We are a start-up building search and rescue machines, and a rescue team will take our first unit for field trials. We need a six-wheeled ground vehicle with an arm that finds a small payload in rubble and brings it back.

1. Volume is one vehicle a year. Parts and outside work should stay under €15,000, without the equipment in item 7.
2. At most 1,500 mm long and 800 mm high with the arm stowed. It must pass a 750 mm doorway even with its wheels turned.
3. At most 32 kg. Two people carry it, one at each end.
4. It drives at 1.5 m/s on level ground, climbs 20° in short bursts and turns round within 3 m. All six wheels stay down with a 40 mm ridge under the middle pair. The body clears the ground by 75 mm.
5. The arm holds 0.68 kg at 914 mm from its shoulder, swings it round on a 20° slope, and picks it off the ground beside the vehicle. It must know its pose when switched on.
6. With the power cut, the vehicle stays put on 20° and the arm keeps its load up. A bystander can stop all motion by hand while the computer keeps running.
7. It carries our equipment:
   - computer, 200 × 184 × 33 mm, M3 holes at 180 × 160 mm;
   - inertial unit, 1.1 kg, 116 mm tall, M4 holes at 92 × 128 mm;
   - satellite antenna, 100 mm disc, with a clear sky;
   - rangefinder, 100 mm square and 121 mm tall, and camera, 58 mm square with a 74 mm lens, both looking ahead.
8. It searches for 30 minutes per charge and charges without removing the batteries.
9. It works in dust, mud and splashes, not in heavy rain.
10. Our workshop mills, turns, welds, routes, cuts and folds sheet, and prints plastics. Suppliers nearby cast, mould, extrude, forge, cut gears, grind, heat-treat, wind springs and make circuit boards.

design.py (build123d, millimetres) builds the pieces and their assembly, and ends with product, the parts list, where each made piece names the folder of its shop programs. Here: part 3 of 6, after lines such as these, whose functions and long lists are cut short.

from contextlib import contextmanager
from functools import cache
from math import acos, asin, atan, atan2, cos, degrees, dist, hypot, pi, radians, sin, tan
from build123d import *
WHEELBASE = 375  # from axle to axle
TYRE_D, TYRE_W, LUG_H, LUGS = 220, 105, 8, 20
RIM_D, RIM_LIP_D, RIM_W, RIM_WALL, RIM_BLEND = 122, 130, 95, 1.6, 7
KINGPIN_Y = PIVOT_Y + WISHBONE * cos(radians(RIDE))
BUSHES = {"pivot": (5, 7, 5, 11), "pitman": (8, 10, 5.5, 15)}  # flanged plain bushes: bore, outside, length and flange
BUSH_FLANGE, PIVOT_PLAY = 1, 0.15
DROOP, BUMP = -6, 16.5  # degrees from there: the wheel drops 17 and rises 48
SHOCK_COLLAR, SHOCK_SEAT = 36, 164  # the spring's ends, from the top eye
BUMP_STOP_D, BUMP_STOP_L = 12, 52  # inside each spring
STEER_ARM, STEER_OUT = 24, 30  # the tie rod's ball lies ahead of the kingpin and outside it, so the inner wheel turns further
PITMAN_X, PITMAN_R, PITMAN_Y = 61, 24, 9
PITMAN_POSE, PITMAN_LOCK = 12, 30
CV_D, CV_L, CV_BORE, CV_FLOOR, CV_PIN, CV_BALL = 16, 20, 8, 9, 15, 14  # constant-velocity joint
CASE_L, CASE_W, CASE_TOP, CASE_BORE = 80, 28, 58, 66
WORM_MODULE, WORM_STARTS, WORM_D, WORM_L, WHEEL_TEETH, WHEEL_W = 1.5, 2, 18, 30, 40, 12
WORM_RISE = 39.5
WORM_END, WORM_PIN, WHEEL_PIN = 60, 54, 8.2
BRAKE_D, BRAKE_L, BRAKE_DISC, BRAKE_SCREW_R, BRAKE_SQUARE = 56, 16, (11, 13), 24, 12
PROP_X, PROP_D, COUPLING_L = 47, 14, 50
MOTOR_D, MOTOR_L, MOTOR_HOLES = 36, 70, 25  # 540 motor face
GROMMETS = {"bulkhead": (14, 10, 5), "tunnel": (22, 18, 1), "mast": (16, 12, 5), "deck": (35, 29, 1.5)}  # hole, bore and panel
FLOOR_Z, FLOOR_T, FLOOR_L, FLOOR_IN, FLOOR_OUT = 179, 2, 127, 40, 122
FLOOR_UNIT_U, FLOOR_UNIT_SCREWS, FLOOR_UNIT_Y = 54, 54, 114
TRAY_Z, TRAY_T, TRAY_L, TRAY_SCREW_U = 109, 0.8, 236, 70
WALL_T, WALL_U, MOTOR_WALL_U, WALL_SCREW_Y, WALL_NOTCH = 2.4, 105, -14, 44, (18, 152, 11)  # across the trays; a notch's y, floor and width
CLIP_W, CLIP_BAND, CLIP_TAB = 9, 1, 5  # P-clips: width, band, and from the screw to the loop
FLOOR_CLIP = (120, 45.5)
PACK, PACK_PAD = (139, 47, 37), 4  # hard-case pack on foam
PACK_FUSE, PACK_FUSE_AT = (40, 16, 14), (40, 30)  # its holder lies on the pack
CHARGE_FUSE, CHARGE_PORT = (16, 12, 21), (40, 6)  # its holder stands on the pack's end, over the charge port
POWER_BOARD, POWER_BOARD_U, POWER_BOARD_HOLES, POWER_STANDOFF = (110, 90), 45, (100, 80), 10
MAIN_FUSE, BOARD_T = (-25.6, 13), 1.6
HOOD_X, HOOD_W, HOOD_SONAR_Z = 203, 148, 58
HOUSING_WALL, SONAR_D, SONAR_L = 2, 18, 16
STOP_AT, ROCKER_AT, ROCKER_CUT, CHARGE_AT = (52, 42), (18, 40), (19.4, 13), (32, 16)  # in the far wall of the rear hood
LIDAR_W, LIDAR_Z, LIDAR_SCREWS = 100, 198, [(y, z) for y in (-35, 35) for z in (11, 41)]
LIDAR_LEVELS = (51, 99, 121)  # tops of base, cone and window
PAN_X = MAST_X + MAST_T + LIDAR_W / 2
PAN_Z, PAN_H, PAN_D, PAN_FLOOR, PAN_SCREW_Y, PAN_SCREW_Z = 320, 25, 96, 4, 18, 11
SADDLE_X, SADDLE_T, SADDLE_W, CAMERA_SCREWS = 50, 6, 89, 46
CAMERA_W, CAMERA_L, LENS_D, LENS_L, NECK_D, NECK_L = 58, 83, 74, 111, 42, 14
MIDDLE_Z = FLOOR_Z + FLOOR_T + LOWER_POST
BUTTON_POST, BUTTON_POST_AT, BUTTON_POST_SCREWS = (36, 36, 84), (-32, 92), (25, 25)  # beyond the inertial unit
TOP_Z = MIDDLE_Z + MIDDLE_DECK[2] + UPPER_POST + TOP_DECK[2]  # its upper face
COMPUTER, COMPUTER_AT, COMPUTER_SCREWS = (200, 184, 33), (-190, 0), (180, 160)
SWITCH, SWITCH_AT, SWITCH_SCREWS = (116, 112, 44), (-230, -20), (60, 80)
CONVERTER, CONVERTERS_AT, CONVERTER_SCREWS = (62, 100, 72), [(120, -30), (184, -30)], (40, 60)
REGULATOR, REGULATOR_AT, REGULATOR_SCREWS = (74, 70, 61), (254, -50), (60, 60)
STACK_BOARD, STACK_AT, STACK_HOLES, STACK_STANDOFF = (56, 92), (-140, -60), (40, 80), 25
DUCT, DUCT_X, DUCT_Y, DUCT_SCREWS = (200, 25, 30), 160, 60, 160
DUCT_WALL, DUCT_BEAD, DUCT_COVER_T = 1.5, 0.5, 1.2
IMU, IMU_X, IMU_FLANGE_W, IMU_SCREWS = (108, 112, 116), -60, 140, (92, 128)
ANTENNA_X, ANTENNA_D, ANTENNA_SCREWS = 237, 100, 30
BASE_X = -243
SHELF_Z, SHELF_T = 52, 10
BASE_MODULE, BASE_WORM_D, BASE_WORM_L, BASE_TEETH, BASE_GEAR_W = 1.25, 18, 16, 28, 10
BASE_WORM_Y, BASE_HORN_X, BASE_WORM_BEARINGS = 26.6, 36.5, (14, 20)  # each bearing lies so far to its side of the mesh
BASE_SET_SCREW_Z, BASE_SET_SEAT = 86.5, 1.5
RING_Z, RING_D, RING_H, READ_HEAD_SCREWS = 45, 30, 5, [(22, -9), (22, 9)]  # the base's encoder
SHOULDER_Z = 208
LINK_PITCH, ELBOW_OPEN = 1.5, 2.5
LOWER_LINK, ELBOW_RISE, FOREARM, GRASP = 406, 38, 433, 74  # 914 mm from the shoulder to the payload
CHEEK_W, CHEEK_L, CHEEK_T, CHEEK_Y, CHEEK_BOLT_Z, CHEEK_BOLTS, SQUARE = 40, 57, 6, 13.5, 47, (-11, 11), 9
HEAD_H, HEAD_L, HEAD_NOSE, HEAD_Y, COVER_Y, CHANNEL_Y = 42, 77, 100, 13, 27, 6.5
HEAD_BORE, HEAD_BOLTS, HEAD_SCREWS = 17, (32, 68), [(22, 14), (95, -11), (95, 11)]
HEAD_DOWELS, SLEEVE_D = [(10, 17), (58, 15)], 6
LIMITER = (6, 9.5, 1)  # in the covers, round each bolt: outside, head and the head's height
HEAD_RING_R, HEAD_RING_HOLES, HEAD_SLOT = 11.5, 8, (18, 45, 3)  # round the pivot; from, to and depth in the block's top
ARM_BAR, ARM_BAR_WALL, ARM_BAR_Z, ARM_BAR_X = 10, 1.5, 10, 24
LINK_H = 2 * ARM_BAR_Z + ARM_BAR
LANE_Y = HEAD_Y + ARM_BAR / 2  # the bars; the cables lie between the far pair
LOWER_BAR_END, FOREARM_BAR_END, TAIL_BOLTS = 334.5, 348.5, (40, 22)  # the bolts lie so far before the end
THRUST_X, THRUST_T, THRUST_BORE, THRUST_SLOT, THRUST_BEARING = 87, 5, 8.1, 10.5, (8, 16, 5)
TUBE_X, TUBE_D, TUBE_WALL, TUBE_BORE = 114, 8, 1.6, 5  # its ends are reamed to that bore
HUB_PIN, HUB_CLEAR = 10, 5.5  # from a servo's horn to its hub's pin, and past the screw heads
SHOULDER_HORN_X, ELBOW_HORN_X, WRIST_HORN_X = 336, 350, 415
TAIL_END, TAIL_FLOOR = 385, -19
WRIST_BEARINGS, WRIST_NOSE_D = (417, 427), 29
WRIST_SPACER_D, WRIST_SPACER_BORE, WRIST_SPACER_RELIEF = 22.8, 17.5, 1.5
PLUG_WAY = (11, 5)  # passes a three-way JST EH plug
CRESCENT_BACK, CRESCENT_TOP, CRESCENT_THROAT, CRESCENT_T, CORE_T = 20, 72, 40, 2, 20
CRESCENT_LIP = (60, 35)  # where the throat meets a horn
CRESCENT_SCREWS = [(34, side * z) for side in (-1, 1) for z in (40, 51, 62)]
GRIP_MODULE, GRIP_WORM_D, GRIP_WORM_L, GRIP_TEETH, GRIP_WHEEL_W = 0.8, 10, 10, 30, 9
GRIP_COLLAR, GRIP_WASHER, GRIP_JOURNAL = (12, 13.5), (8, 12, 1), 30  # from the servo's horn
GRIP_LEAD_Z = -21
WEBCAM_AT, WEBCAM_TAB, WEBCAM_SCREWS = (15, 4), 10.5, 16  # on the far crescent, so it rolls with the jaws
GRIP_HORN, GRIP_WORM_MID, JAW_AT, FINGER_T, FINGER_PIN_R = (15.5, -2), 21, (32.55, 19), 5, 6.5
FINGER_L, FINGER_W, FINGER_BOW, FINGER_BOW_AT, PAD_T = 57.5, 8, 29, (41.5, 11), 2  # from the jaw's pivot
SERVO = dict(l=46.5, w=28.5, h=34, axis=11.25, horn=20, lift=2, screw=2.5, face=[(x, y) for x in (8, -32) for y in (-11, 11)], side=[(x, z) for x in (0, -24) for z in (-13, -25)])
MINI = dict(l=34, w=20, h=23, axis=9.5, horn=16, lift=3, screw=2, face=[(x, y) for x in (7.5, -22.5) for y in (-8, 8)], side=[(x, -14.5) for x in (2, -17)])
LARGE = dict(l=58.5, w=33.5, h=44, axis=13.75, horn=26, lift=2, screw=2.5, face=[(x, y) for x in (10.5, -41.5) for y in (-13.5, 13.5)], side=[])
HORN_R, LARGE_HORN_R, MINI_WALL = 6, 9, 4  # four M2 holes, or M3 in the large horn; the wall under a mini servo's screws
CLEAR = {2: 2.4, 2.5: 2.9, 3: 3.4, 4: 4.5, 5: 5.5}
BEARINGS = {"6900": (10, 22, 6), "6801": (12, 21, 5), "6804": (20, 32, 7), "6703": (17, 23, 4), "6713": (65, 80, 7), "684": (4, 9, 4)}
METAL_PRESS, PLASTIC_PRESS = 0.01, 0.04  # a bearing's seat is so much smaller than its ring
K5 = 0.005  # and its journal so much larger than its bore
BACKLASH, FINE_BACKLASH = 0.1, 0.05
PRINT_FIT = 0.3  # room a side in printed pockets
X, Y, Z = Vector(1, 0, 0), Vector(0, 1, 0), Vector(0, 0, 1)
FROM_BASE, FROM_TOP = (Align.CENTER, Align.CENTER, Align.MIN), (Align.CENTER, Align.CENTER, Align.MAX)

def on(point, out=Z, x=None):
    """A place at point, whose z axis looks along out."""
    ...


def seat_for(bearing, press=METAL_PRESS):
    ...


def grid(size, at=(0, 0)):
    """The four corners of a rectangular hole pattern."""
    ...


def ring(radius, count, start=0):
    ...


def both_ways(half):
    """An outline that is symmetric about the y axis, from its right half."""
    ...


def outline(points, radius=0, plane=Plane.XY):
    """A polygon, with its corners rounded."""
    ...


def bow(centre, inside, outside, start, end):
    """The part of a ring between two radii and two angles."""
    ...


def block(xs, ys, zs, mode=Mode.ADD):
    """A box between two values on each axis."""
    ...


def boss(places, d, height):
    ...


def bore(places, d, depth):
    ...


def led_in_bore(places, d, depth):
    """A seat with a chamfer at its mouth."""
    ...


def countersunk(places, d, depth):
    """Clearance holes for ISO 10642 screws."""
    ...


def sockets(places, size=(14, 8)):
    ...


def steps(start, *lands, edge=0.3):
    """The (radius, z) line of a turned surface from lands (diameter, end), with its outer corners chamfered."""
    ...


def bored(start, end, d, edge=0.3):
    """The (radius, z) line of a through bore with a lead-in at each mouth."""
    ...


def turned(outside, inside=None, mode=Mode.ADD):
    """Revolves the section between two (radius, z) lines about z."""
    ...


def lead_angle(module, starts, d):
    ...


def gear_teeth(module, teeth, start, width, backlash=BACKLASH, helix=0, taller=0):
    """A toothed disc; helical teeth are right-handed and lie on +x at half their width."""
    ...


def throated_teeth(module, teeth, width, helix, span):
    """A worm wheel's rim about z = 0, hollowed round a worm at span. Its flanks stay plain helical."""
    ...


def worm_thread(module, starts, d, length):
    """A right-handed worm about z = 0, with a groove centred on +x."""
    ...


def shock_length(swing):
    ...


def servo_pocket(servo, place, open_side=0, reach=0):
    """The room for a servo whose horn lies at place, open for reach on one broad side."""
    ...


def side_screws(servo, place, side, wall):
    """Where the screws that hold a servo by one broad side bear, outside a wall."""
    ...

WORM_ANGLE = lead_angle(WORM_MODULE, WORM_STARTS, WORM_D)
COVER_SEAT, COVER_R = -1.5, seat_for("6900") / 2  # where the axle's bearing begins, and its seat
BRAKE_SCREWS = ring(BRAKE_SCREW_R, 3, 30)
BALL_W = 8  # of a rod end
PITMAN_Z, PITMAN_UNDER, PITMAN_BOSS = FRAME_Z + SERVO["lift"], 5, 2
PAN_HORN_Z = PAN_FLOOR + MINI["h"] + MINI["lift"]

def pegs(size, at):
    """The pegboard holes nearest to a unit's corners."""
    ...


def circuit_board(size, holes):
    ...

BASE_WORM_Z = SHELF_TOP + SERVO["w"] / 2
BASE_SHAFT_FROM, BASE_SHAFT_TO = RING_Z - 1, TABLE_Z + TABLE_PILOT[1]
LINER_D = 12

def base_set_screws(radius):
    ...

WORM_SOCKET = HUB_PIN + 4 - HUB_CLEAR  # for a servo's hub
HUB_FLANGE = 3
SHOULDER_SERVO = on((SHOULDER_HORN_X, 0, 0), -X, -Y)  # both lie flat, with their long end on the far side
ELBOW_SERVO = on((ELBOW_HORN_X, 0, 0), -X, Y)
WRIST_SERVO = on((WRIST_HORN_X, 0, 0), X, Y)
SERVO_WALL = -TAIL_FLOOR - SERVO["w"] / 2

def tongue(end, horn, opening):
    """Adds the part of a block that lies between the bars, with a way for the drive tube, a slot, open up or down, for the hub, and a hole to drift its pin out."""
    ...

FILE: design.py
@cache
def make_tail_block():
    """The white block: it holds the shoulder's servo and the elbow's cheeks, in the lower link's coordinates."""
    bolts, top = ELBOW_RISE - CHEEK_BOLT_Z, LINK_H / 2
    with BuildPart() as tail:
        block((LOWER_BAR_END + 0.5, TAIL_END), (-COVER_Y, 40), (TAIL_FLOOR, top))
        fillet(tail.edges().filter_by(Axis.Z), 2)
        block((TAIL_END, LOWER_LINK + CHEEK_W / 2), (-CHEEK_Y, CHEEK_Y), (TAIL_FLOOR, bolts + 9))
        block((LOWER_BAR_END - TAIL_BOLTS[0] - 7, LOWER_BAR_END + 1), (-HEAD_Y, HEAD_Y), (TAIL_FLOOR, -top))
        tongue(LOWER_BAR_END, SHOULDER_HORN_X, 1)
        servo_pocket(SERVO, SHOULDER_SERVO, 1, 10)
        block((SHOULDER_HORN_X - 0.6, SHOULDER_HORN_X + 3), (-10.6, 10.6), (-10.6, top), Mode.SUBTRACT)
        block((SHOULDER_HORN_X + 30, TAIL_END), (-7.5, 7.5), (bolts + 9, top), Mode.SUBTRACT)  # the elbow's rack swings through here
        sockets([on((LOWER_BAR_END, LANE_Y + 1, 0), -X)], PLUG_WAY)  # the servo bus
        bore([on((LOWER_LINK + x, CHEEK_Y, bolts), Y) for x in CHEEK_BOLTS], SLEEVE_D, 2 * CHEEK_Y)
        bore(side_screws(SERVO, SHOULDER_SERVO, -1, SERVO_WALL), CLEAR[2.5], 5)
    return tail.part


WRIST_FAR = -28


@cache
def make_wrist_housing():
    """Runs on in the bars' section; it holds the elbow's and the wrist's servo from below, in the forearm's coordinates. The jaw's lead winds round its nose."""
    start, end, half, top, near = FOREARM_BAR_END + 0.5, FOREARM - 2, LINK_H / 2, -TAIL_FLOOR, HEAD_Y + ARM_BAR
    wall = top - MINI["w"] / 2
    wrist_screws = side_screws(MINI, WRIST_SERVO, 1, wall)
    with BuildPart() as housing:
        extrude(outline([(WRIST_FAR, -half), (near, -half), (near, half), (near - 4, top), (WRIST_FAR, top)], plane=Plane.YZ.offset(start)), WRIST_BEARINGS[0] - start, dir=X)
        boss([on((WRIST_BEARINGS[0], 0, 0), X)], WRIST_NOSE_D, end - WRIST_BEARINGS[0])
        block((start, start + 40), (-40, WRIST_FAR), (-half, top))  # round the elbow's servo
        block((start, end), (near - 6, near), (ARM_BAR / 2 - ARM_BAR_Z, ARM_BAR_Z - ARM_BAR / 2), Mode.SUBTRACT)
        block((FOREARM_BAR_END - TAIL_BOLTS[0] - 7, start), (-HEAD_Y, HEAD_Y), (half, top))
        tongue(FOREARM_BAR_END, ELBOW_HORN_X, -1)
        servo_pocket(SERVO, ELBOW_SERVO, 1, 10)
        servo_pocket(MINI, WRIST_SERVO, -1, 10)
        block((ELBOW_HORN_X - 0.6, ELBOW_HORN_X + 3), (-10.6, 10.6), (-half, 10.6), Mode.SUBTRACT)
        block((WRIST_HORN_X - 4, WRIST_HORN_X + 0.6), (-8.8, 8.8), (-half, 8.8), Mode.SUBTRACT)
        led_in_bore([on((end, 0, 0), X)], seat_for("6703", PLASTIC_PRESS), end - WRIST_BEARINGS[0])
        bore([on((end, 0, 0), X)], 20, end - WRIST_HORN_X)
        sockets([on((start, -LANE_Y - 1, 0), -X)], PLUG_WAY)  # the servo bus
        bore(side_screws(SERVO, ELBOW_SERVO, -1, SERVO_WALL), CLEAR[2.5], 5)
        bore(wrist_screws, CLEAR[2], wall)
        bore(wrist_screws, 4.4, wall - MINI_WALL)
    return housing.part


# Gripper

SPINDLE_L = FOREARM - WRIST_HORN_X
SPINDLE_OUTSIDE = steps(0, (17 + K5, SPINDLE_L - 2), (19, SPINDLE_L))
WRIST_SPACER_L = WRIST_BEARINGS[1] - WRIST_BEARINGS[0] - BEARINGS["6703"][2]
WRIST_SPACER_OUTSIDE = steps(0, (WRIST_SPACER_D, WRIST_SPACER_L), edge=0.2)
WRIST_SPACER_INSIDE = bored(0, WRIST_SPACER_L, WRIST_SPACER_BORE, WRIST_SPACER_RELIEF)
GRIP_SERVO = on((GRIP_HORN[0], 0, GRIP_HORN[1]), Z, -X)
GRIP_ANGLE = lead_angle(GRIP_MODULE, 1, GRIP_WORM_D)
GRIP_NECK = 7.8
GRIP_THREAD, GRIP_TIP_D = (GRIP_WORM_MID - GRIP_WORM_L / 2, GRIP_WORM_MID + GRIP_WORM_L / 2), GRIP_WORM_D + 2 * GRIP_MODULE
GRIP_WORM_OUTSIDE = steps(HUB_CLEAR, (GRIP_NECK, GRIP_COLLAR[0]), (GRIP_TIP_D, GRIP_THREAD[1]), (5.4, GRIP_JOURNAL), (4 + K5, GRIP_JOURNAL + 4), edge=0.2)
BACK_WALL = 3  # under the wrist's screws
WRIST_SCREWS = ring(HORN_R, 4)[1:]  # the worm's thrust ledge lies before the fourth hole


@cache
def make_wrist_spindle():
    with BuildPart() as spindle:
        turned(SPINDLE_OUTSIDE)
        bore([(x, y, SPINDLE_L) for x, y in ring(HORN_R, 4)], CLEAR[2], SPINDLE_L)
    return spindle.part


@cache
def make_wrist_spacer():
    """Passes the press's force from outer ring to outer ring."""
    with BuildPart() as spacer:
        turned(WRIST_SPACER_OUTSIDE, WRIST_SPACER_INSIDE)
    return spacer.part

def crescent():
    """Seen from the side, with y across the mouth."""
    lip_x, lip_y = CRESCENT_LIP
    with BuildSketch() as sketch:
        with BuildLine():
            for s in (-1, 1):
                Polyline((0, 0), (0, s * CRESCENT_BACK), (26, s * CRESCENT_TOP), (58, s * CRESCENT_TOP))
                ThreePointArc((58, s * CRESCENT_TOP), (70, s * 64), (76, s * 50))
                ThreePointArc((76, s * 50), (72, s * 39), (lip_x, s * lip_y))
            ThreePointArc((lip_x, -lip_y), (CRESCENT_THROAT, 0), CRESCENT_LIP)
        make_face()
    return sketch.sketch


JAW_PIN = 4
JAW_SEAT = JAW_PIN - 0.03
GRIP_SERVO_SCREWS = side_screws(MINI, GRIP_SERVO, 1, CRESCENT_T)
WEBCAM_HOLES = [(s * WEBCAM_SCREWS / 2, WEBCAM_TAB) for s in (-1, 1)]


def crescent_plate(far):
    with BuildPart() as plate:
        extrude(crescent(), CRESCENT_T, dir=Z)
        bore([(x, y, CRESCENT_T) for x, y in CRESCENT_SCREWS], CLEAR[3], CRESCENT_T)
        bore([(*JAW_AT, CRESCENT_T)], JAW_SEAT, CRESCENT_T)
        if far:
            bore([(place.position.X, place.position.Z, CRESCENT_T) for place in GRIP_SERVO_SCREWS], CLEAR[2], CRESCENT_T)
            bore([Pos(*WEBCAM_AT, CRESCENT_T) * Pos(*hole) for hole in WEBCAM_HOLES], 2, CRESCENT_T)
    return plate.part


@cache
def make_near_crescent():
    return crescent_plate(False)


@cache
def make_far_crescent():
    return crescent_plate(True)


@cache
def make_gripper_core():
    """The worm gearbox's case between the crescents, with a ledge that takes the worm's thrust; z = 0 is its middle."""
    (worm, horn), bearing = GRIP_HORN, GRIP_HORN[1] + GRIP_JOURNAL
    servo_back, servo_foot = worm - MINI["axis"] - PRINT_FIT, horn - MINI["lift"] - MINI["h"] - PRINT_FIT
    under, ledge = horn + HUB_CLEAR + 0.1, horn + GRIP_COLLAR[0] - GRIP_WASHER[2]
    servo_front, roof = servo_back + MINI["l"] + 2 * PRINT_FIT, JAW_AT[1] + 13.5
    room = [(servo_back, servo_foot), (servo_front, servo_foot), (servo_front, -12), (80, -12), (80, CRESCENT_TOP), (46, CRESCENT_TOP), (41, 56), (37, 44), (37, 39), (30, roof), (21.2, roof),
            (21.2, bearing - 2), (8.5, bearing - 2), (8.5, ledge), (23, ledge), (23, under), (servo_back, under)]
    with BuildPart() as core:
        extrude(crescent(), CORE_T / 2, both=True)
        extrude(outline(room), CORE_T / 2, both=True, mode=Mode.SUBTRACT)
        for d, start, depth in ((BEARINGS["684"][1], bearing - PRINT_FIT, 4 + 2 * PRINT_FIT), (7, bearing - 2, 7), (GRIP_NECK + 0.8, under, ledge - under)):
            bore([on((worm, start, 0), -Y)], d, depth)
            block((worm - d / 2, worm + d / 2), (start, start + depth), (0, CORE_T), Mode.SUBTRACT)
        bore([(x, y, CORE_T / 2) for x, y in CRESCENT_SCREWS], CLEAR[3], CORE_T)
        bore([Pos(*WEBCAM_AT, CORE_T / 2) * Pos(*hole) for hole in WEBCAM_HOLES], 4.4, 1.6)  # room for the tips of the webcam's screws
        bore([on((9, y, z), X) for y, z in WRIST_SCREWS], CLEAR[2], 9)
        bore([on((24, y, z), X) for y, z in WRIST_SCREWS], 4.4, 24 - BACK_WALL)
        sockets([on((servo_back, GRIP_LEAD_Z, 0), X)], PLUG_WAY)  # the servo's lead
    return core.part


@cache
def make_grip_worm():
    """One start, self-locking."""
    thread = Pos(0, 0, GRIP_WORM_MID) * worm_thread(GRIP_MODULE, 1, GRIP_WORM_D, GRIP_WORM_L)
    with BuildPart() as worm:
        turned([*GRIP_WORM_OUTSIDE[:5], (GRIP_TIP_D / 2, GRIP_COLLAR[1]), (GRIP_NECK / 2, GRIP_COLLAR[1]), (GRIP_NECK / 2, GRIP_THREAD[0]), *GRIP_WORM_OUTSIDE[7:]])
        add(thread)
        bore([on((0, 0, HUB_CLEAR), -Z)], TUBE_BORE, WORM_SOCKET)
        bore([on((5, 0, HUB_PIN), X)], 2, 10)
    return worm.part


FINGER_PINS = ring(FINGER_PIN_R, 2, 90)
GRIP_WHEEL_BORE = bored(-GRIP_WHEEL_W / 2, GRIP_WHEEL_W / 2, 4.05)


@cache
def make_grip_wheel():
    teeth = gear_teeth(GRIP_MODULE, GRIP_TEETH, -GRIP_WHEEL_W / 2, GRIP_WHEEL_W, FINE_BACKLASH, GRIP_ANGLE)
    with BuildPart() as wheel:
        add(teeth)
        turned(GRIP_WHEEL_BORE, mode=Mode.SUBTRACT)
        bore([(x, y, GRIP_WHEEL_W / 2) for x, y in FINGER_PINS], 3, GRIP_WHEEL_W)
    return wheel.part


@cache
def make_finger():
    """Hooked. Open, it lies behind the upper horn."""
    with BuildPart() as finger:
        with BuildSketch():
            add(bow(FINGER_BOW_AT, FINGER_BOW, FINGER_BOW + FINGER_W, 90, 165))
            add(outline([(9, -4), (13.8, 19), (6.5, 22), (-1, 8)]))
            Circle(10.5)
            Circle(FINGER_L, mode=Mode.INTERSECT)
        extrude(amount=FINGER_T, dir=Z)
        bore([(0, 0, FINGER_T)], CLEAR[4], FINGER_T)
        bore([(x, y, FINGER_T) for x, y in FINGER_PINS], 3, FINGER_T)
    return finger.part


# Standard parts

CAP_HEADS = {2: (3.8, 1.5), 2.5: (4.5, 2), 3: (5.5, 2.5), 4: (7, 3), 5: (8.5, 4)}  # diameter, key
BUTTON_HEADS = {3: (5.7, 2), 4: (7.6, 2.5), 5: (9.5, 3)}
LOCK_NUTS = {3: (5.5, 2.4, 4), 4: (7, 3.2, 5), 5: (8, 4.4, 6), 6: (10, 5.2, 7), 8: (13, 6.8, 9.2)}  # across flats, hexagon's and whole height
THIN_NUTS = {5: 2.5, 6: 3}


def socket(top, key, depth):
    with BuildSketch(Plane.XY.offset(top)) as hexagon:
        RegularPolygon(key / 2, 6, major_radius=False)
    return Solid.extrude(hexagon.sketch.face(), (0, 0, -depth))


def socket_screw(d, length, head, key):
    """head: its (radius, z) line."""
    with BuildPart() as screw:
        turned([(d / 2 - 0.1 * d, -length), (d / 2, 0.1 * d - length), *head])
        add(socket(head[-1][1], key, 0.4 * d), mode=Mode.SUBTRACT)
    return screw.part


@cache
def make_cap_screw(d, length):
    head, key = CAP_HEADS[d]
    return socket_screw(d, length, [(d / 2, 0), (head / 2, 0), (head / 2, d)], key)


@cache
def make_button_screw(d, length):
    head, key = BUTTON_HEADS[d]
    return socket_screw(d, length, [(d / 2, 0), (head / 2, 0), (head / 2, 0.15 * d), (0.65 * key, 0.55 * d)], key)


@cache
def make_countersunk_screw(d, length):
    return socket_screw(d, length, [(d / 2, -0.62 * d), (1.12 * d, 0)], BUTTON_HEADS[d][1])


@cache
def make_set_screw(d, length):
    return socket_screw(d, length, [(d / 2, 0)], d / 2)


@cache
def make_shoulder_screw(length):
    """Shoulder 5 h8, thread M4; z = 0 is the shoulder's end."""
    return socket_screw(4, 8, [(2, 0), (2.48, 0), (2.48, length), (4.5, length), (4.5, length + 4)], 2.5)


@cache
def make_tapping_screw(d, length):
    with BuildPart() as screw:
        turned([(0.1 * d, -length), (d / 2, 0.8 * d - length), (d / 2, 0), (0.95 * d, 0), (0.95 * d, 0.48 * d), (0.62 * d, 0.83 * d)])
        with Locations((0, 0, 0.83 * d)):
            Box(d, 0.2 * d, d, mode=Mode.SUBTRACT)
            Box(0.2 * d, d, d, mode=Mode.SUBTRACT)
    return screw.part


@cache
def make_lock_nut(d):
    flats, hexagon, height = LOCK_NUTS[d]
    with BuildPart() as nut:
        add(socket(hexagon, flats, hexagon))
        boss([(0, 0, hexagon)], 0.9 * flats, height - hexagon)
        bore([(0, 0, height)], d, height)
    return nut.part


@cache
def make_thin_nut(d):
    with BuildPart() as nut:
        add(socket(THIN_NUTS[d], LOCK_NUTS[d][0], THIN_NUTS[d]))
        bore([(0, 0, THIN_NUTS[d])], d, THIN_NUTS[d])
    return nut.part


@cache
def make_washer(inside, outside, t):
    with BuildPart() as washer:
        boss([(0, 0, 0)], outside, t)
        bore([(0, 0, t)], inside, t)
    return washer.part


@cache
def make_pin(d, length):
    with BuildPart() as pin:
        turned(steps(0, (d, length), edge=d / 10))
    return pin.part


@cache
def make_insert(d, length):
    with BuildPart() as insert:
        turned([(d / 2 + 0.5, -length), (d / 2 + 0.5, 0)], [(d / 2, -length), (d / 2, 0)])
    return insert.part


@cache
def make_spring_pin(d, length):
    """ISO 8752, as fitted in a drilled hole."""
    with BuildPart() as pin:
        turned(steps(0, (d, length), edge=d / 10), [(0.3 * d, 0), (0.3 * d, length)])
        block((-0.06 * d, 0.06 * d), (0, d), (0, length), Mode.SUBTRACT)
    return pin.part


@cache
def make_grommet(kind):
    """The panel's face is z = 0."""
    hole, inside, panel = GROMMETS[kind]
    with BuildPart() as grommet:
        turned(steps(-panel - 2, (hole + 2, -panel), (hole, 0), (hole + 4, 2), edge=0.4), bored(-panel - 2, 2, inside, 0.4))
    return grommet.part


@cache
def make_limiter():
    """Its head lies on z = 0."""
    (outside, head, height), length = LIMITER, COVER_Y - HEAD_Y - ARM_BAR
    with BuildPart() as limiter:
        turned(steps(0, (head, height), (outside, length), edge=0.15), bored(0, length, 4.3, 0.1))
    return limiter.part


def clip_middle(d):
    """Of a P-clip's loop, from its screw."""
    return CLIP_TAB + d / 2 + CLIP_BAND, 0, d / 2 + CLIP_BAND


@cache
def make_cable_clip(d):
    """A P-clip on z = 0, with its screw at the origin; the leads run along y."""
    x, _, z = clip_middle(d)
    with BuildPart() as clip:
        boss([on((x, -CLIP_W / 2, z), Y)], d + 2 * CLIP_BAND, CLIP_W)
        block((-CLIP_W / 2, x), (-CLIP_W / 2, CLIP_W / 2), (0, 2 * CLIP_BAND))
        bore([on((x, CLIP_W / 2, z), Y)], d, CLIP_W)
        bore([(0, 0, 2 * CLIP_BAND)], CLEAR[4], 2 * CLIP_BAND)
    return clip.part


@cache
def make_cable_liner():
    return make_washer(LINER_D - 1, LINER_D, BASE_SHAFT_TO - BASE_SHAFT_FROM)


@cache
def make_battery_pad():
    with BuildPart() as pad:
        Box(*PACK[:2], PACK_PAD, align=FROM_BASE)
    return pad.part


@cache
def make_finger_pad():
    """A rubber strip, as stuck into the finger's hook.."""
    with BuildPart() as pad:
        extrude(bow(FINGER_BOW_AT, FINGER_BOW - PAD_T, FINGER_BOW, 90, 158), FINGER_T, dir=Z)
    return pad.part


@cache
def make_horn_pad():
    """A rubber strip, as stuck into the lower half of the throat.."""
    deep, wide = CRESCENT_LIP[0] - CRESCENT_THROAT, CRESCENT_LIP[1]
    r = (deep**2 + wide**2) / (2 * deep)
    with BuildPart() as pad:
        extrude(bow((CRESCENT_THROAT + r, 0), r - PAD_T, r, 198, 180 + degrees(asin(wide / r))), CORE_T / 2, both=True)
    return pad.part


@cache
def make_bush(kind):
    """The flange stands on z = 0, the sleeve below it."""
    inside, outside, length, flange = BUSHES[kind]
    with BuildPart() as bush:
        turned(steps(BUSH_FLANGE - length, (outside, 0), (flange, BUSH_FLANGE), edge=0.2), bored(BUSH_FLANGE - length, BUSH_FLANGE, inside, 0.2))
    return bush.part


@cache
def make_grease_nipple():
    """DIN 71412 A, M6.."""
    with BuildPart() as nipple:
        turned([(2.4, -5.5), (3, -4.9), (3, 3), (2.45, 4.4), (2.45, 5.8), (3.25, 6.8), (3.25, 7.9), (1.6, 10.5)])
        add(Rot(0, 0, 30) * socket(3, 7, 3))
        bore([(0, 0, 10.5)], 2, 0.5)
        with Locations((0, 0, 9.6)):
            Sphere(0.9)  # the ball that closes it
        bore([(0, 0, 3)], 2.5, 8.5)
    return nipple.part


@cache
def make_blanking_grommet():
    ring_only, (_, inside, panel) = make_grommet("tunnel"), GROMMETS["tunnel"]
    with BuildPart() as grommet:
        add(ring_only)
        boss([(0, 0, -panel)], inside + 1, panel)
    return grommet.part


@cache
def make_standoff(length):
    with BuildPart() as standoff:
        add(socket(length, 5.5, length))
        bore([(0, 0, length)], 3, length)
    return standoff.part


@cache
def make_male_standoff(length):
    with BuildPart() as standoff:
        add(socket(length, 5.5, length))
        boss([on((0, 0, 0), -Z)], 3, 6)
        bore([(0, 0, length)], 3, 7)
    return standoff.part


@cache
def make_bearing_ring(name, outer):
    d, od, width = BEARINGS[name]
    split = d + 0.32 * (od - d)
    return make_washer(split + 0.1, od, width) if outer else make_washer(d, split, width)


@cache
def make_thrust_washer(on_shaft):
    """One half of a miniature thrust ball bearing."""
    d, od, width = THRUST_BEARING
    return make_washer(d, od - 0.2, width / 2) if on_shaft else make_washer(d + 0.3, od, width / 2)


ROD_END_BALL, ROD_END_REACH, ROD_END_THREAD = 11.11, 27, 11


def rod_end(head, shank):
    """The ball's bore is z, the shank points along -y."""
    with BuildPart() as body:
        Cylinder(head / 2, 4.6)
        revolve(outline([(0, shank[0][1]), *shank, (0, shank[-1][1])]), Axis.Y)
        Sphere(ROD_END_BALL / 2 + 0.03, mode=Mode.SUBTRACT)
    return body.part


@cache
def make_male_rod_end():
    return rod_end(16, [(2.2, -6.5), (2.2, -8), (3, -11), (3, -30)])


@cache
def make_female_rod_end():
    eye = rod_end(16, [(2.2, -6.5), (2.2, -8), (4.5, -13), (4.5, -ROD_END_REACH)])
    with BuildPart() as body:
        add(eye)
        bore([on((0, -ROD_END_REACH, 0), -Y)], 5, ROD_END_THREAD + 2)
    return body.part


@cache
def make_rod_end_ball():
    with BuildPart() as ball:
        Sphere(ROD_END_BALL / 2)
        Box(ROD_END_BALL + 1, ROD_END_BALL + 1, BALL_W, mode=Mode.INTERSECT)
        Cylinder(2.5, BALL_W, mode=Mode.SUBTRACT)
    return ball.part


@cache
def make_threaded_rod(length):
    with BuildPart() as rod:
        turned(steps(-length, (5, 0), edge=0.5))
    return rod.part


# Bought units


@cache
def make_tyre():
    """Foam-filled chevron tyre; its axis is z."""
    r, half, bead, seat = TYRE_D / 2, TYRE_W / 2, RIM_W / 2, RIM_D / 2

    def section(crown):
        with BuildSketch(Plane.XZ) as sketch:
            with BuildLine():
                for s in (-1, 1):
                    Polyline((seat, 0), (seat, s * bead), (RIM_LIP_D / 2 + 0.5, s * bead))
                    ThreePointArc((RIM_LIP_D / 2 + 0.5, s * bead), (80, s * half), (crown - 8, s * (half - 3)))
                    ThreePointArc((crown - 8, s * (half - 3)), (crown - 2.2, s * (half - 7.5)), (crown, s * (half - 15)))
                Line((crown, 15 - half), (crown, half - 15))
            make_face()
        return sketch.sketch

    with BuildPart() as lug:
        revolve(section(r), Axis.Z)
        extrude(outline([(-6, half - 1.2), (6, half - 1.2), (6, 33), (-21, 1), (-29, 6), (-6, 36)], plane=Plane.YZ.offset(88)), 30, dir=X, mode=Mode.INTERSECT)
    other = Rot(0, 0, 180 / LUGS) * mirror(lug.part, Plane.XY)
    with BuildPart() as tyre:
        revolve(section(r - LUG_H), Axis.Z)
        with PolarLocations(0, LUGS):
            add([lug.part, other])
    return tyre.part


@cache
def make_worm_wheel():
    """Its noses lie between the axle's bearings.."""
    nose, teeth = CASE_W / 2 + COVER_SEAT, throated_teeth(WORM_MODULE, WHEEL_TEETH, WHEEL_W, WORM_ANGLE, WORM_RISE)
    with BuildPart() as wheel:
        add(teeth)
        bore([on((0, 0, s * WHEEL_W / 2), s * Z) for s in (-1, 1)], 51, 4)
        turned(steps(-nose, (13.5, 1 - nose), (20, nose - 1), (13.5, nose)))
        turned(bored(-nose, nose, 10), mode=Mode.SUBTRACT)
        bore([on((11, 0, WHEEL_PIN), X)], 3, 22)
    return wheel.part


@cache
def make_base_gear():
    """A worm wheel with two set screws in its hub."""
    teeth = Pos(0, 0, BASE_WORM_Z) * throated_teeth(BASE_MODULE, BASE_TEETH, BASE_GEAR_W, lead_angle(BASE_MODULE, 1, BASE_WORM_D), BASE_WORM_Y)
    with BuildPart() as gear:
        add(teeth)
        turned(steps(BASE_WORM_Z, (30, BASE_SET_SCREW_Z + 5)))
        turned(bored(BASE_WORM_Z - BASE_GEAR_W / 2, BASE_SET_SCREW_Z + 5, 20), mode=Mode.SUBTRACT)
        bore(base_set_screws(16), 4, 8)
    return gear.part


@cache
def make_brake_body():
    """Magnet, springs, armature and end plate."""
    with BuildPart() as body:
        turned(steps(0, (BRAKE_D, BRAKE_L), edge=0.5), bored(0, BRAKE_L, 19))
        bore([(0, 0, BRAKE_DISC[1] + 0.05)], 42.1, BRAKE_DISC[1] - BRAKE_DISC[0] + 0.1)
        countersunk([(x, y, BRAKE_L) for x, y in BRAKE_SCREWS], 3, BRAKE_L)
    return body.part


@cache
def make_brake_disc():
    with BuildPart() as disc:
        with BuildSketch(Plane.XY.offset(BRAKE_DISC[0])):
            Circle(21)
            Rectangle(BRAKE_SQUARE + 0.06, BRAKE_SQUARE + 0.06, mode=Mode.SUBTRACT)
        extrude(amount=BRAKE_DISC[1] - BRAKE_DISC[0])
    return disc.part


def joint_hub():
    """Drills the hub of a constant-velocity joint for its shaft and cross pin."""
    bore([(0, 0, CV_L)], CV_BORE, CV_L - CV_FLOOR)
    bore([on((CV_D / 2, 0, CV_PIN), X)], 3, CV_D)


@cache
def make_joint_bell():
    """The joint's centre is the origin, the hub lies along +z; the balls and their tracks are inside."""
    with BuildPart() as bell:
        turned(steps(-3, (CV_BALL + 5, 7), (CV_D, CV_L), edge=0.5))
        Sphere(CV_BALL / 2 + 0.04, mode=Mode.SUBTRACT)
        joint_hub()
    return bell.part


@cache
def make_joint_race():
    with BuildPart() as race:
        turned([(3, 0), (3, 8), (5.5, 8), (CV_D / 2, 11.5), (CV_D / 2, CV_L)])
        Sphere(CV_BALL / 2)
        joint_hub()
    return race.part


@cache
def make_coupling():
    with BuildPart() as coupling:
        turned(steps(-COUPLING_L / 2, (24, -4), (22, 4), (24, COUPLING_L / 2), edge=0.5), bored(-COUPLING_L / 2, COUPLING_L / 2, 10))
    return coupling.part


SHOCK_PISTON = (65, 70)


@cache
def make_shock_body():
    """The top eye lies at the origin, along x; the shock hangs along -z."""
    with BuildPart() as body:
        turned(steps(-95, (13.6, -SHOCK_COLLAR), (19, 6 - SHOCK_COLLAR), (13.6, -18), (17, -7), (8, -3)))
        boss([on((-4.75, 0, 0), X)], 11, 9.5)
        bore([on((5, 0, 0), X)], 5, 10)
        top, low = SHOCK_PISTON[0] - shock_length(0) + shock_length(BUMP), SHOCK_PISTON[1] - shock_length(0) + shock_length(DROOP)
        bore([(0, 0, -top)], 10, low - top)
        bore([(0, 0, -low)], 4.05, 30)
    return body.part


@cache
def make_shock_rod():
    foot = shock_length(0)
    with BuildPart() as rod:
        turned(steps(3 - foot, (8, -SHOCK_SEAT - 4), (4, -SHOCK_PISTON[1]), (9.95, -SHOCK_PISTON[0]), edge=0))
        boss([on((-4.75, 0, -foot), X)], 11, 9.5)
        bore([on((5, 0, -foot), X)], 5, 10)
    return rod.part


@cache
def make_shock_seat():
    """Slotted, so that the spring can be changed."""
    with BuildPart() as seat:
        turned(steps(-SHOCK_SEAT - 4, (19, -SHOCK_SEAT)))
        bore([(0, 0, -SHOCK_SEAT)], 4, 4)
        block((-1.8, 1.8), (0, 10), (-SHOCK_SEAT - 4, -SHOCK_SEAT), Mode.SUBTRACT)
    return seat.part


@cache
def make_bump_stop():
    """Slit, so that it snaps onto the rod."""
    with BuildPart() as stop:
        turned(steps(0, (BUMP_STOP_D, BUMP_STOP_L), edge=1))
        bore([(0, 0, BUMP_STOP_L)], 4, BUMP_STOP_L)
        block((-1.5, 1.5), (0, BUMP_STOP_D), (0, BUMP_STOP_L), Mode.SUBTRACT)
    return stop.part


@cache
def make_motor_stator():
    """Its face lies on z = 0, the can below."""
    with BuildPart() as can:
        turned(steps(-MOTOR_L, (MOTOR_D, 0), (13, 2.5), edge=0.5))
        bore([(0, 0, 2.5)], 5.05, 12)
        bore([(0, 0, -8)], 20, MOTOR_L - 16)
        bore([(s * MOTOR_HOLES / 2, 0, 0) for s in (-1, 1)], 3, 6.5)
    return can.part


@cache
def make_motor_rotor():
    with BuildPart() as rotor:
        turned(steps(8.1 - MOTOR_L, (19, -8.1), (5, 21), edge=0.3))
        block((2, 3), (-3, 3), (6, 21), Mode.SUBTRACT)
    return rotor.part


def servo_case(servo):
    """The horn's face lies at the origin, the case below it, with its long end at -x."""
    face, back, w = -servo["lift"], -servo["lift"] - servo["h"], servo["w"] / 2
    with BuildPart() as case:
        block((servo["axis"] - servo["l"], servo["axis"]), (-w, w), (back, face))
        chamfer(case.edges().filter_by(Axis.Z), 0.6)
        bore([(0, 0, face)], servo["horn"] + 0.1, 6 + face)
        bore([(0, 0, face)], 6.05, 10)
        bore([(x, y, face) for x, y in servo["face"]] + [on((x, y, back), -Z) for x, y in servo["face"]], servo["screw"], 6)
        for x, z in servo["side"]:
            bore([on((x, s * w, z), s * Y) for s in (-1, 1)], servo["screw"], 5)
    return case.part


def servo_horn(servo, radius=HORN_R, screw=2):
    with BuildPart() as horn:
        turned(steps(-11, (6, -5.95), (servo["horn"], 0)))
        bore(ring(radius, 4), screw, 5.5)
    return horn.part


@cache
def make_servo_case():
    return servo_case(SERVO)


@cache
def make_servo_horn():
    return servo_horn(SERVO)


@cache
def make_mini_servo_case():
    return servo_case(MINI)


@cache
def make_mini_servo_horn():
    return servo_horn(MINI)


@cache
def make_steering_servo_case():
    return servo_case(LARGE)


@cache
def make_steering_servo_horn():
    return servo_horn(LARGE, LARGE_HORN_R, 3)


ENCODER_H = 6


@cache
def make_joint_encoder():
    """Its face, on z = 0, reads the magnet in the pivot's screw.."""
    with BuildPart() as encoder:
        with BuildSketch():
            SlotCenterToCenter(2 * HEAD_RING_R, 7, rotation=90)
        extrude(amount=2)
        boss([(0, 0, 0)], HEAD_BORE + 1, ENCODER_H)
        bore([(x, y, 2) for x, y in ring(HEAD_RING_R, 2, 90)], CLEAR[2], 2)
    return encoder.part


@cache
def make_magnet_screw():
    with BuildPart() as screw:
        turned([(2, -10), (2.5, -9.5), (2.5, 0)])
        add(socket(5, 8, 5))
    return screw.part


@cache
def make_read_head():
    """Hangs under the shelf beside the magnet ring."""
    with BuildPart() as head:
        block((RING_D / 2 + 0.5, 28), (-6, 6), (RING_Z, SHELF_Z))
        block((18, 26), (-12, 12), (SHELF_Z - 2, SHELF_Z))
        bore([(x, y, SHELF_Z) for x, y in READ_HEAD_SCREWS], CLEAR[2], 2)
    return head.part


def boxed(size, screws, radius=3):
    """A boxed unit that stands on z = 0, tapped M3 from below."""
    with BuildPart() as unit:
        Box(*size, align=FROM_BASE)
        fillet(unit.edges().filter_by(Axis.Z), radius)
        chamfer(unit.edges().group_by(Axis.Z)[-1], 1)
        bore([on((x, y, 0), -Z) for x, y in screws], 3, 8)
    return unit.part


@cache
def make_battery():
    with BuildPart() as pack:
        Box(*PACK, align=FROM_BASE)
        fillet(pack.edges().filter_by(Axis.X), 3)
        sockets([on((-PACK[0] / 2, 0, 16), -X)], (8, 16))  # XT60
    return pack.part


@cache
def make_pack_fuse():
    with BuildPart() as holder:
        Box(*PACK_FUSE, align=FROM_BASE)
        fillet(holder.edges().filter_by(Axis.X).group_by(Axis.Z)[-1], 3)
    return holder.part


@cache
def make_charge_fuse():
    """Its back, at x = 0, sticks on the pack; the lead runs along z."""
    with BuildPart() as holder:
        Box(*CHARGE_FUSE, align=(Align.MIN, Align.CENTER, Align.MIN))
        fillet(holder.edges().filter_by(Axis.Z).group_by(Axis.X)[-1], 3)
    return holder.part


@cache
def make_computer():
    length, width, height = COMPUTER
    with BuildPart() as computer:
        block((-length / 2, length / 2), (-width / 2, width / 2), (3, height))
        fillet(computer.edges().filter_by(Axis.Z), 6)
        fillet(computer.edges().group_by(Axis.Z)[-1], 2)
        boss([(x, y, 0) for x, y in grid(COMPUTER_SCREWS)], 12, 3)
        bore([on((x, y, 0), -Z) for x, y in grid(COMPUTER_SCREWS)], 3, 8)
        sockets([on((length / 2, y, 17), X) for y in range(-60, 61, 24)])
    return computer.part


def hung(size, at, screws):
    """The tapped holes of a unit that hangs under the pegboard, in its own coordinates."""
    return [(x - at[0], at[1] - y) for x, y in pegs(screws, at)]


SWITCH_HOLES, REGULATOR_HOLES = hung(SWITCH, SWITCH_AT, SWITCH_SCREWS), hung(REGULATOR, REGULATOR_AT, REGULATOR_SCREWS)
CONVERTER_HOLES = [hung(CONVERTER, at, CONVERTER_SCREWS) for at in CONVERTERS_AT]


@cache
def make_network_switch():
    case = boxed(SWITCH, SWITCH_HOLES)
    with BuildPart() as switch:
        add(case)
        sockets([on((x, -SWITCH[1] / 2, 30), -Y) for x in range(-40, 41, 20)], (14, 12))
    return switch.part


@cache
def make_converter(k):
    case = boxed(CONVERTER, CONVERTER_HOLES[k])
    with BuildPart() as converter:
        add(case)
        sockets([on((x, -CONVERTER[1] / 2, 40), -Y) for x in (-14, 14)])
    return converter.part


@cache
def make_regulator():
    """Open boards on a finned sink."""
    length, width, height = REGULATOR
    case = boxed(REGULATOR, REGULATOR_HOLES, 2)
    with BuildPart() as regulator:
        add(case)
        for low, high in ((12, 26), (32, 52)):
            for xs in ((6 - length / 2, 2), (10, length / 2 - 6)):
                block(xs, (width / 2 - 8, width / 2), (low, high), Mode.SUBTRACT)
        sockets([on((x, -width / 2, 40), -Y) for x in (-14, 14)])
    return regulator.part


@cache
def make_modem():
    """A radio modem on a board of the stack's size."""
    board = circuit_board(STACK_BOARD, STACK_HOLES)
    with BuildPart() as modem:
        add(board)
        block((-14, 14), (-26, 30), (BOARD_T, 11))
        block((-26, -18), (-30, 30), (BOARD_T, 13))
        block((18, 26), (-30, 30), (BOARD_T, 13))
    return modem.part


@cache
def make_duct():
    """Slotted wiring duct, with a bead on each finger for its cover."""
    length, width, height = DUCT
    with BuildPart() as duct:
        Box(*DUCT, align=FROM_BASE)
        block((-length / 2, length / 2), (-width / 2 - DUCT_BEAD, width / 2 + DUCT_BEAD), (height - DUCT_WALL, height))
        block((-length, length), (DUCT_WALL - width / 2, width / 2 - DUCT_WALL), (DUCT_WALL, height), Mode.SUBTRACT)
        with Locations(*[(x, 0, 8) for x in range(-90, 91, 20)]):
            Box(9, 2 * width, height, align=FROM_BASE, mode=Mode.SUBTRACT)
        bore([(s * DUCT_SCREWS / 2, 0, DUCT_WALL) for s in (-1, 1)], CLEAR[3], DUCT_WALL)
    return duct.part


@cache
def make_duct_cover():
    """Its lips snap behind the beads; it lies in the duct's coordinates."""
    (length, width, height), t = DUCT, DUCT_COVER_T
    wall, bead, catch = width / 2, width / 2 + DUCT_BEAD + 0.05, height - DUCT_WALL
    half = [(bead + t, height + t), (bead + t, catch - 1.5), (bead, catch - 1.5), (wall, catch - 0.3), (wall, catch), (bead, catch), (bead, height)]
    with BuildPart() as cover:
        extrude(outline(both_ways(half[::-1]), plane=Plane.YZ), length / 2, both=True)
    return cover.part


def floor_unit(length, height):
    """A box with a flange on its outer side; y = 0 runs through the flange's holes."""
    with BuildPart() as unit:
        block((-length / 2, length / 2), (-51, -4.5), (0, height))
        fillet(unit.edges().filter_by(Axis.Z), 3)
        chamfer(unit.edges().group_by(Axis.Z)[-1], 1.5)
        block((-length / 2, length / 2), (-10, 5), (0, 3))
        bore([(s * FLOOR_UNIT_SCREWS / 2, 0, 3) for s in (-1, 1)], CLEAR[3], 3)
        sockets([on((x, -51, 16), -Y) for x in (-20, 0, 20)])
    return unit.part


@cache
def make_motor_controller():
    case = floor_unit(67, 38)
    with BuildPart() as controller:
        add(case)
        with Locations(*[(x, -28, 38) for x in range(-24, 25, 8)]):
            Box(3, 36, 4, align=FROM_TOP, mode=Mode.SUBTRACT)
    return controller.part


@cache
def make_receiver():
    """Its lid has a seam all round and a sunk panel."""
    case = floor_unit(72, 46)
    with BuildPart() as receiver:
        add(case)
        with BuildSketch(Plane.XY.offset(36)):
            with Locations((0, -27.75)):
                Rectangle(80, 54)
                RectangleRounded(70, 44.5, 2, mode=Mode.SUBTRACT)
        extrude(amount=1, mode=Mode.SUBTRACT)
        block((-28, 28), (-44, -12), (45, 46), Mode.SUBTRACT)
    return receiver.part


@cache
def make_inertial_unit():
    """Finned over the front half of its top, with two raised panels a side and a plug at the rear."""
    length, width, height = IMU
    with BuildPart() as unit:
        Box(*IMU, align=FROM_BASE)
        chamfer(unit.edges().filter_by(Axis.Y).group_by(Axis.Z)[-1].sort_by(Axis.X)[-1], 5)
        with Locations(*[(x, 0, height) for x in range(-47, 0, 11)]):
            Box(6, width, 10, align=FROM_TOP, mode=Mode.SUBTRACT)
        block((-length / 2 - 6, -length / 2), (-width / 2, width / 2), (0, 98))
        block((-length / 2, length / 2), (-width / 2 - 2, width / 2 + 2), (80, 84))
        with BuildSketch():
            RectangleRounded(length + 6, IMU_FLANGE_W, 6)
        extrude(amount=10)
        with BuildSketch(Plane.XZ):
            with Locations((-26, 42), (16, 42)):
                RectangleRounded(28, 66, 6)
        extrude(amount=width / 2 + 5, both=True)
        boss([(0, s * IMU_SCREWS[1] / 2, 10) for s in (-1, 1)], 11, 3)  # a lug between the bolts
        boss([on((length / 2, 0, 46), X)], 26, 14)
        bore([(x, y, 10) for x, y in grid(IMU_SCREWS)], CLEAR[4], 10)
    return unit.part


@cache
def make_antenna():
    r = ANTENNA_D / 2
    with BuildPart() as antenna:
        turned([(25, 0), (25, 9), (r - 2, 10), (r, 12), (r, 19), (r - 3, 23), (r - 14, 25)])
        bore([on((x, y, 0), -Z) for x, y in ring(ANTENNA_SCREWS / 2, 3)], 4, 9)
    return antenna.part


@cache
def make_rangefinder():
    """Its back, at +x, lies on the mast. The cone is fluted, and four struts guard the window."""
    base, cone, top = LIDAR_LEVELS
    with BuildPart() as unit:
        Box(LIDAR_W, LIDAR_W, base, align=FROM_BASE)
        chamfer(unit.edges().filter_by(Axis.Z), 2)
        turned([(42, base), (48, base + 14), (47, cone)])
        with Locations((0, 0, base + 16)), PolarLocations(48, 24):
            Box(3, 1.5, cone - base - 18, align=FROM_BASE, mode=Mode.SUBTRACT)
        with Locations((0, 0, cone)), PolarLocations(46, 4, 45):
            Box(1.8, 12, top - cone, align=FROM_BASE)
        with GridLocations(LIDAR_W, LIDAR_W, 2, 2):
            Box(20, 20, 30, mode=Mode.SUBTRACT)
        bore([on((LIDAR_W / 2, y, z), X) for y, z in LIDAR_SCREWS], 4, 8)
    return unit.part


@cache
def make_rangefinder_window():
    with BuildPart() as window:
        turned([(45, LIDAR_LEVELS[1]), (43, LIDAR_LEVELS[2])])
    return window.part

@cache
def make_camera():
    """Its front face lies on z = 0, the body below."""
    with BuildPart() as camera:
        Box(CAMERA_W, CAMERA_W, CAMERA_L - 7, align=FROM_TOP)
        block((2 - CAMERA_W / 2, CAMERA_W / 2 - 2), (2 - CAMERA_W / 2, CAMERA_W / 2 - 2), (-CAMERA_L, 7 - CAMERA_L))  # the rear cap
        chamfer(camera.edges().filter_by(Axis.Z), 3)
        chamfer(camera.edges().group_by(Axis.Z)[0], 1)
        boss([on((0, -12, -CAMERA_L), -Z)], 14, 9)
        boss([on((x, y, -CAMERA_L), -Z) for x, y in grid((CAMERA_SCREWS - 4, CAMERA_SCREWS - 4))], 6, 2.5)  # the cap's screw heads
        bore(grid((CAMERA_SCREWS, CAMERA_SCREWS)), 3, 7)
        bore([(0, 0, 0)], 25.4, 5)  # C mount
    return camera.part


@cache
def make_lens():
    """Zoom lens with its focus and zoom rings."""
    front = NECK_L + LENS_L
    with BuildPart() as lens:
        turned(steps(-4, (25.4, 0), (NECK_D, NECK_L), (LENS_D - 2, 58), (LENS_D - 4, 60), (LENS_D - 1, 88), (LENS_D - 4, 91), (LENS_D, 102), (LENS_D - 2, 103.5), (LENS_D, front), edge=0.6))
        bore([(0, 0, front)], LENS_D - 8, 6)
        bore([on((LENS_D / 2, 0, z), X) for z in (64, 94, 107)], 4, 2)  # the rings' set screws
    return lens.part


@cache
def make_ranger():
    """Ultrasonic transducer on its board, which lies below z = 0."""
    with BuildPart() as ranger:
        Box(26, 24, BOARD_T, align=FROM_TOP)
        boss([(0, 0, 0)], SONAR_D, SONAR_L)
        bore([(0, 0, SONAR_L)], SONAR_D - 3, 1)
        block((-5, 5), (3, 9), (-BOARD_T - 5, -BOARD_T))
    return ranger.part


@cache
def make_webcam():
    """Looks along +x; its foot lies on z = 0."""
    with BuildPart() as webcam:
        block((-14, 14), (-14, 6), (0, 18))
        fillet(webcam.edges().filter_by(Axis.X).group_by(Axis.Z)[-1], 3)
        block((-14, 14), (6, 13), (0, 2))
        boss([on((14, -4, 10), X)], 12, 5)
        bore([(x, y, 2) for x, y in WEBCAM_HOLES], CLEAR[2], 2)
    return webcam.part


@cache
def make_stop_button():
    """The panel's face is z = 0."""
    with BuildPart() as button:
        turned([(7, -32), (7, -14), (8, -14), (8, 0), (11, 0), (11, 8), (15, 10), (15, 16), (11, 20)])
    return button.part


@cache
def make_charge_socket():
    """GX16, with its cap on."""
    with BuildPart() as inlet:
        turned(steps(-12, (10, -7.5), (16, 0), (19, 2.5), (18, 13)))
    return inlet.part


@cache
def make_flat_antenna():
    with BuildPart() as antenna:
        Box(50, 20, 1, align=FROM_BASE)
    return antenna.part


@cache
def make_main_switch():
    """A rocker switch; the panel's face is z = 0."""
    length, width, barb = ROCKER_CUT[0] / 2 - 0.2, ROCKER_CUT[1] - 0.3, -HOUSING_WALL
    with BuildPart() as switch:
        Box(21, 15, 2, align=FROM_BASE)
        Box(2 * length, width, 12.5, align=FROM_TOP)
        extrude(outline(both_ways([(length, -8), (length + 0.7, barb)]), plane=Plane.XZ), 3, both=True)
        extrude(outline([(-8.3, 2), (8.3, 2), (8.3, 5), (0, 2.4), (-8.3, 2.4)], plane=Plane.XZ), 5.5, both=True)
        with Locations((0, 0, -12.5), (7, 0, -12.5)):
            Box(0.8, 4.8, 7.5, align=FROM_TOP)
    return switch.part


@cache
def make_cable_tie():
    """Drawn closed round two bars; its head lies at +x."""
    with BuildPart() as tie:
        with BuildSketch():
            RectangleRounded(ARM_BAR + 2, LINK_H + 2, 1)
            Rectangle(ARM_BAR, LINK_H, mode=Mode.SUBTRACT)
        extrude(amount=1.25, both=True)
        block((ARM_BAR / 2, ARM_BAR / 2 + 3.6), (-12, -7), (-2.35, 2.35))
    return tie.part


@cache
def make_panel_nut():
    with BuildPart() as nut:
        add(socket(3, 19, 3))
        bore([(0, 0, 3)], 16, 3)
    return nut.part


# Where each copy lies, which body carries it, and how it goes in

places, bodies, order, joins = {}, {"chassis": []}, [], []
joints, loops, couples, stops, springs, bends, drives, wheels = [], [], [], [], [], [], [], []
benches = [order]
UPRIGHT = Plane.XZ.location  # stands a flat piece up: its y is z, its z is -y


def point(frame, *xyz):
    return (frame * Pos(*xyz)).position


def aim(frame, direction=Z):
    return point(frame, direction) - frame.position


def numbers(vector):
    return [round(v, 5) for v in vector]


def way_in(way, travel, then):
    """From its place outward: one straight move, and then others if it has to go round something."""
    return {"path": [numbers(move) for move in (way * travel, *then)]} if then else {"from": numbers(way), "travel": travel}


def fit_together(copies, way, travel=40, then=(), **how):
    """One step of the order for copies (piece, body, place), which come from way; gives their names."""
    names = []
    for piece, body, place in copies:
        places.setdefault(piece, []).append(place)
        names.append(f"{piece}-{len(places[piece])}")
        bodies.setdefault(body, []).append(names[-1])
    benches[-1].append({"put": names, **way_in(way, travel, then), **how})
    return names


def fit(piece, body, place, way=None, travel=40, **how):
    """One copy; it comes along its own z, unless way says otherwise."""
    return fit_together([(piece, body, place)], way or aim(place), travel, **how)[0]


def fasten(piece, body, spots, travel=None, then=()):
    """Screws, nuts or washers that all come from one side. Threads in metal that have no lock nut get medium thread locker."""
    length = float(piece.rpartition("x")[2]) if "x" in piece.split()[-1] else 12
    return fit_together([(piece, body, spot) for spot in spots], aim(spots[0]), travel or length + 6, then)


@contextmanager
def group(name, way, travel, then=()):
    """What is fitted inside is built aside first, and then goes in as one."""
    benches.append([])
    yield
    order.append({"group": name, "steps": benches.pop()})
    benches[-1].append({"put": ["@" + name], **way_in(way, travel, then)})


def join(how, first, *others):
    joins.extend([first, other, how] for other in others)


def joint(name, kind, parent, child, at, axis, **more):
    joints.append({"name": name, "type": kind, "on": parent, "moves": child, "at": numbers(at), "axis": numbers(axis), **more})


def loop(first, second, at, axis=Z, **more):
    loops.append({"between": [first, second], "at": numbers(at), "axis": numbers(axis), **more})


def fit_bearing(size, housing, fixed, turning, place, way=None, travel=20):
    """Presses a bearing into its housing; gives the inner ring."""
    outer, inner = fit_together([(f"Bearing {size} outer ring", fixed, place), (f"Bearing {size} inner ring", turning, place)], way or aim(place), travel)
    join("press", outer, housing)
    return inner


def fit_pin(d, length, body, middle, into, kind="Spring pin"):
    """Drives a pin, which lies along z with its middle at this place."""
    join("press", fit(f"{kind} {d}x{length}", body, middle * Pos(0, 0, -length / 2), travel=length + 6), *into)


def fit_inserts(size, body, spots, into):
    join("press", into, *fasten(f"Insert {size}", body, spots))  # knurled, and melted in with a hot tip


def fit_grommets(kind, panel, spots):
    join("snap", panel, *fit_together([(f"{kind.title()} grommet", "chassis", spot) for spot in spots], aim(spots[0]), 12))


def fit_clip(d, place, plate, screw="Button screw M4x12"):
    """A P-clip for a bundle of this diameter, bolted to a plate so thick."""
    fit(f"Cable clip {d}", "chassis", place, travel=15)
    bolt(screw, "chassis", [place * Pos(0, 0, 2 * CLIP_BAND)], 2 * CLIP_BAND + plate)


def fit_panel_part(part, panel):
    fit(part, "chassis", panel)
    fasten("Panel nut M16", "chassis", [panel * on((0, 0, -HOUSING_WALL), -Z)], 35)


def fit_servo(kind, fixed, turning, place, way, turn=0):
    return fit_together([(f"{kind} case", fixed, place), (f"{kind} horn", turning, place * Rot(0, 0, turn))], way, 50)


def horn_screws(length, body, face, count=4):
    fasten(f"Cap screw M2x{length}", body, [face * Pos(x, y) for x, y in ring(HORN_R, count)])


def fit_hub(body, horn):
    hub = fit("Servo hub", body, horn)
    horn_screws(8, body, horn * Pos(0, 0, HUB_FLANGE))
    return hub


def bolt(screw, body, spots, grip, then=()):
    """Through bolts with lock nuts."""
    fasten(screw, body, spots)
    fasten(f"Lock nut {screw.split()[-1].partition('x')[0]}", body, [spot * on((0, 0, -grip), -Z) for spot in spots], then=then)


def fit_rod_end(kind, body, place, ball_body, ball_place):
    return fit_together([(f"{kind} rod end", body, place), (f"{kind} rod end ball", ball_body, ball_place)], aim(place, Y), 20)


STATIONS = {"front": Pos(-WHEELBASE, 0) * Rot(0, 0, 180), "middle": Pos(0, 0), "rear": Pos(WHEELBASE, 0)}
PITMANS = {name: STATIONS[name] * Pos(PITMAN_X, 0, PITMAN_Z) * Rot(0, 0, turn) for name, turn in (("front", PITMAN_POSE), ("rear", -PITMAN_POSE))}
BAYS = {-1: Pos(-WHEELBASE / 2, 0) * Rot(0, 0, 180), 1: Pos(WHEELBASE / 2, 0)}
TIE_LENGTH = hypot(PITMAN_X + PITMAN_R - STEER_ARM, KINGPIN_Y + STEER_OUT - PITMAN_Y)  # seen from above
WALLS = {-1: {"Lead wall": MOTOR_WALL_U, "End wall": WALL_U}, 1: {"Lead wall": -WALL_U, "End wall": WALL_U}}
MODEM_ANTENNA = on((35, HOUSING_WALL - HOOD_W / 2, 40), Y)  # in the rear hood
MIDDLE = Pos(0, 0, MIDDLE_Z)
LOOMS = {"front": {-1: 7}, "rear": {-1: 4, 1: 9}}  # the sides on which leads run out to each bumper, and their bundles
FLOOR_CLIPS = {s: BAYS[1] * on((FLOOR_CLIP[0], s * FLOOR_CLIP[1], FLOOR_Z + FLOOR_T), Z, s * Y) for s in (-1, 1)}
PACK_END, PACK_Z = WHEELBASE / 2 + PACK[0] / 2, TRAY_Z + TRAY_T + PACK_PAD
CHARGE_FUSES = {s: Pos(PACK_END, s * CHARGE_PORT[0], PACK_Z + PACK[2] - CHARGE_FUSE[2]) for s in (-1, 1)}
POWER = BAYS[-1] * Pos(POWER_BOARD_U, 0, TRAY_Z + TRAY_T + POWER_STANDOFF)
STACK = MIDDLE * Pos(*STACK_AT, -2 * STACK_STANDOFF - BOARD_T) * Rot(180, 0, 0)
TOP = Pos(0, 0, TOP_Z)
BASE = TOP * Pos(BASE_X, 0)
POST = TOP * Pos(*BUTTON_POST_AT)
VIDEO_ANTENNA = POST * on((0, BUTTON_POST[1] / 2 - HOUSING_WALL, BUTTON_POST[2] / 2 + 4), -Y, Z)
SHOULDER = BASE * Pos(0, 0, SHOULDER_Z)
LINK = SHOULDER * Rot(0, -LINK_PITCH, 0)
ELBOW = LINK * Pos(LOWER_LINK, 0, ELBOW_RISE) * Rot(0, 0, 180)
FORE = ELBOW * Rot(0, -ELBOW_OPEN, 0)
HAND = FORE * Pos(FOREARM, 0)
WEBCAM = HAND * UPRIGHT * Pos(*WEBCAM_AT, CORE_T / 2 + CRESCENT_T)
DRUM = STATIONS["front"] * Pos(PAN_X, 0, PAN_Z) * Rot(0, 0, 180)
CRADLE = DRUM * Pos(0, 0, PAN_HORN_Z)
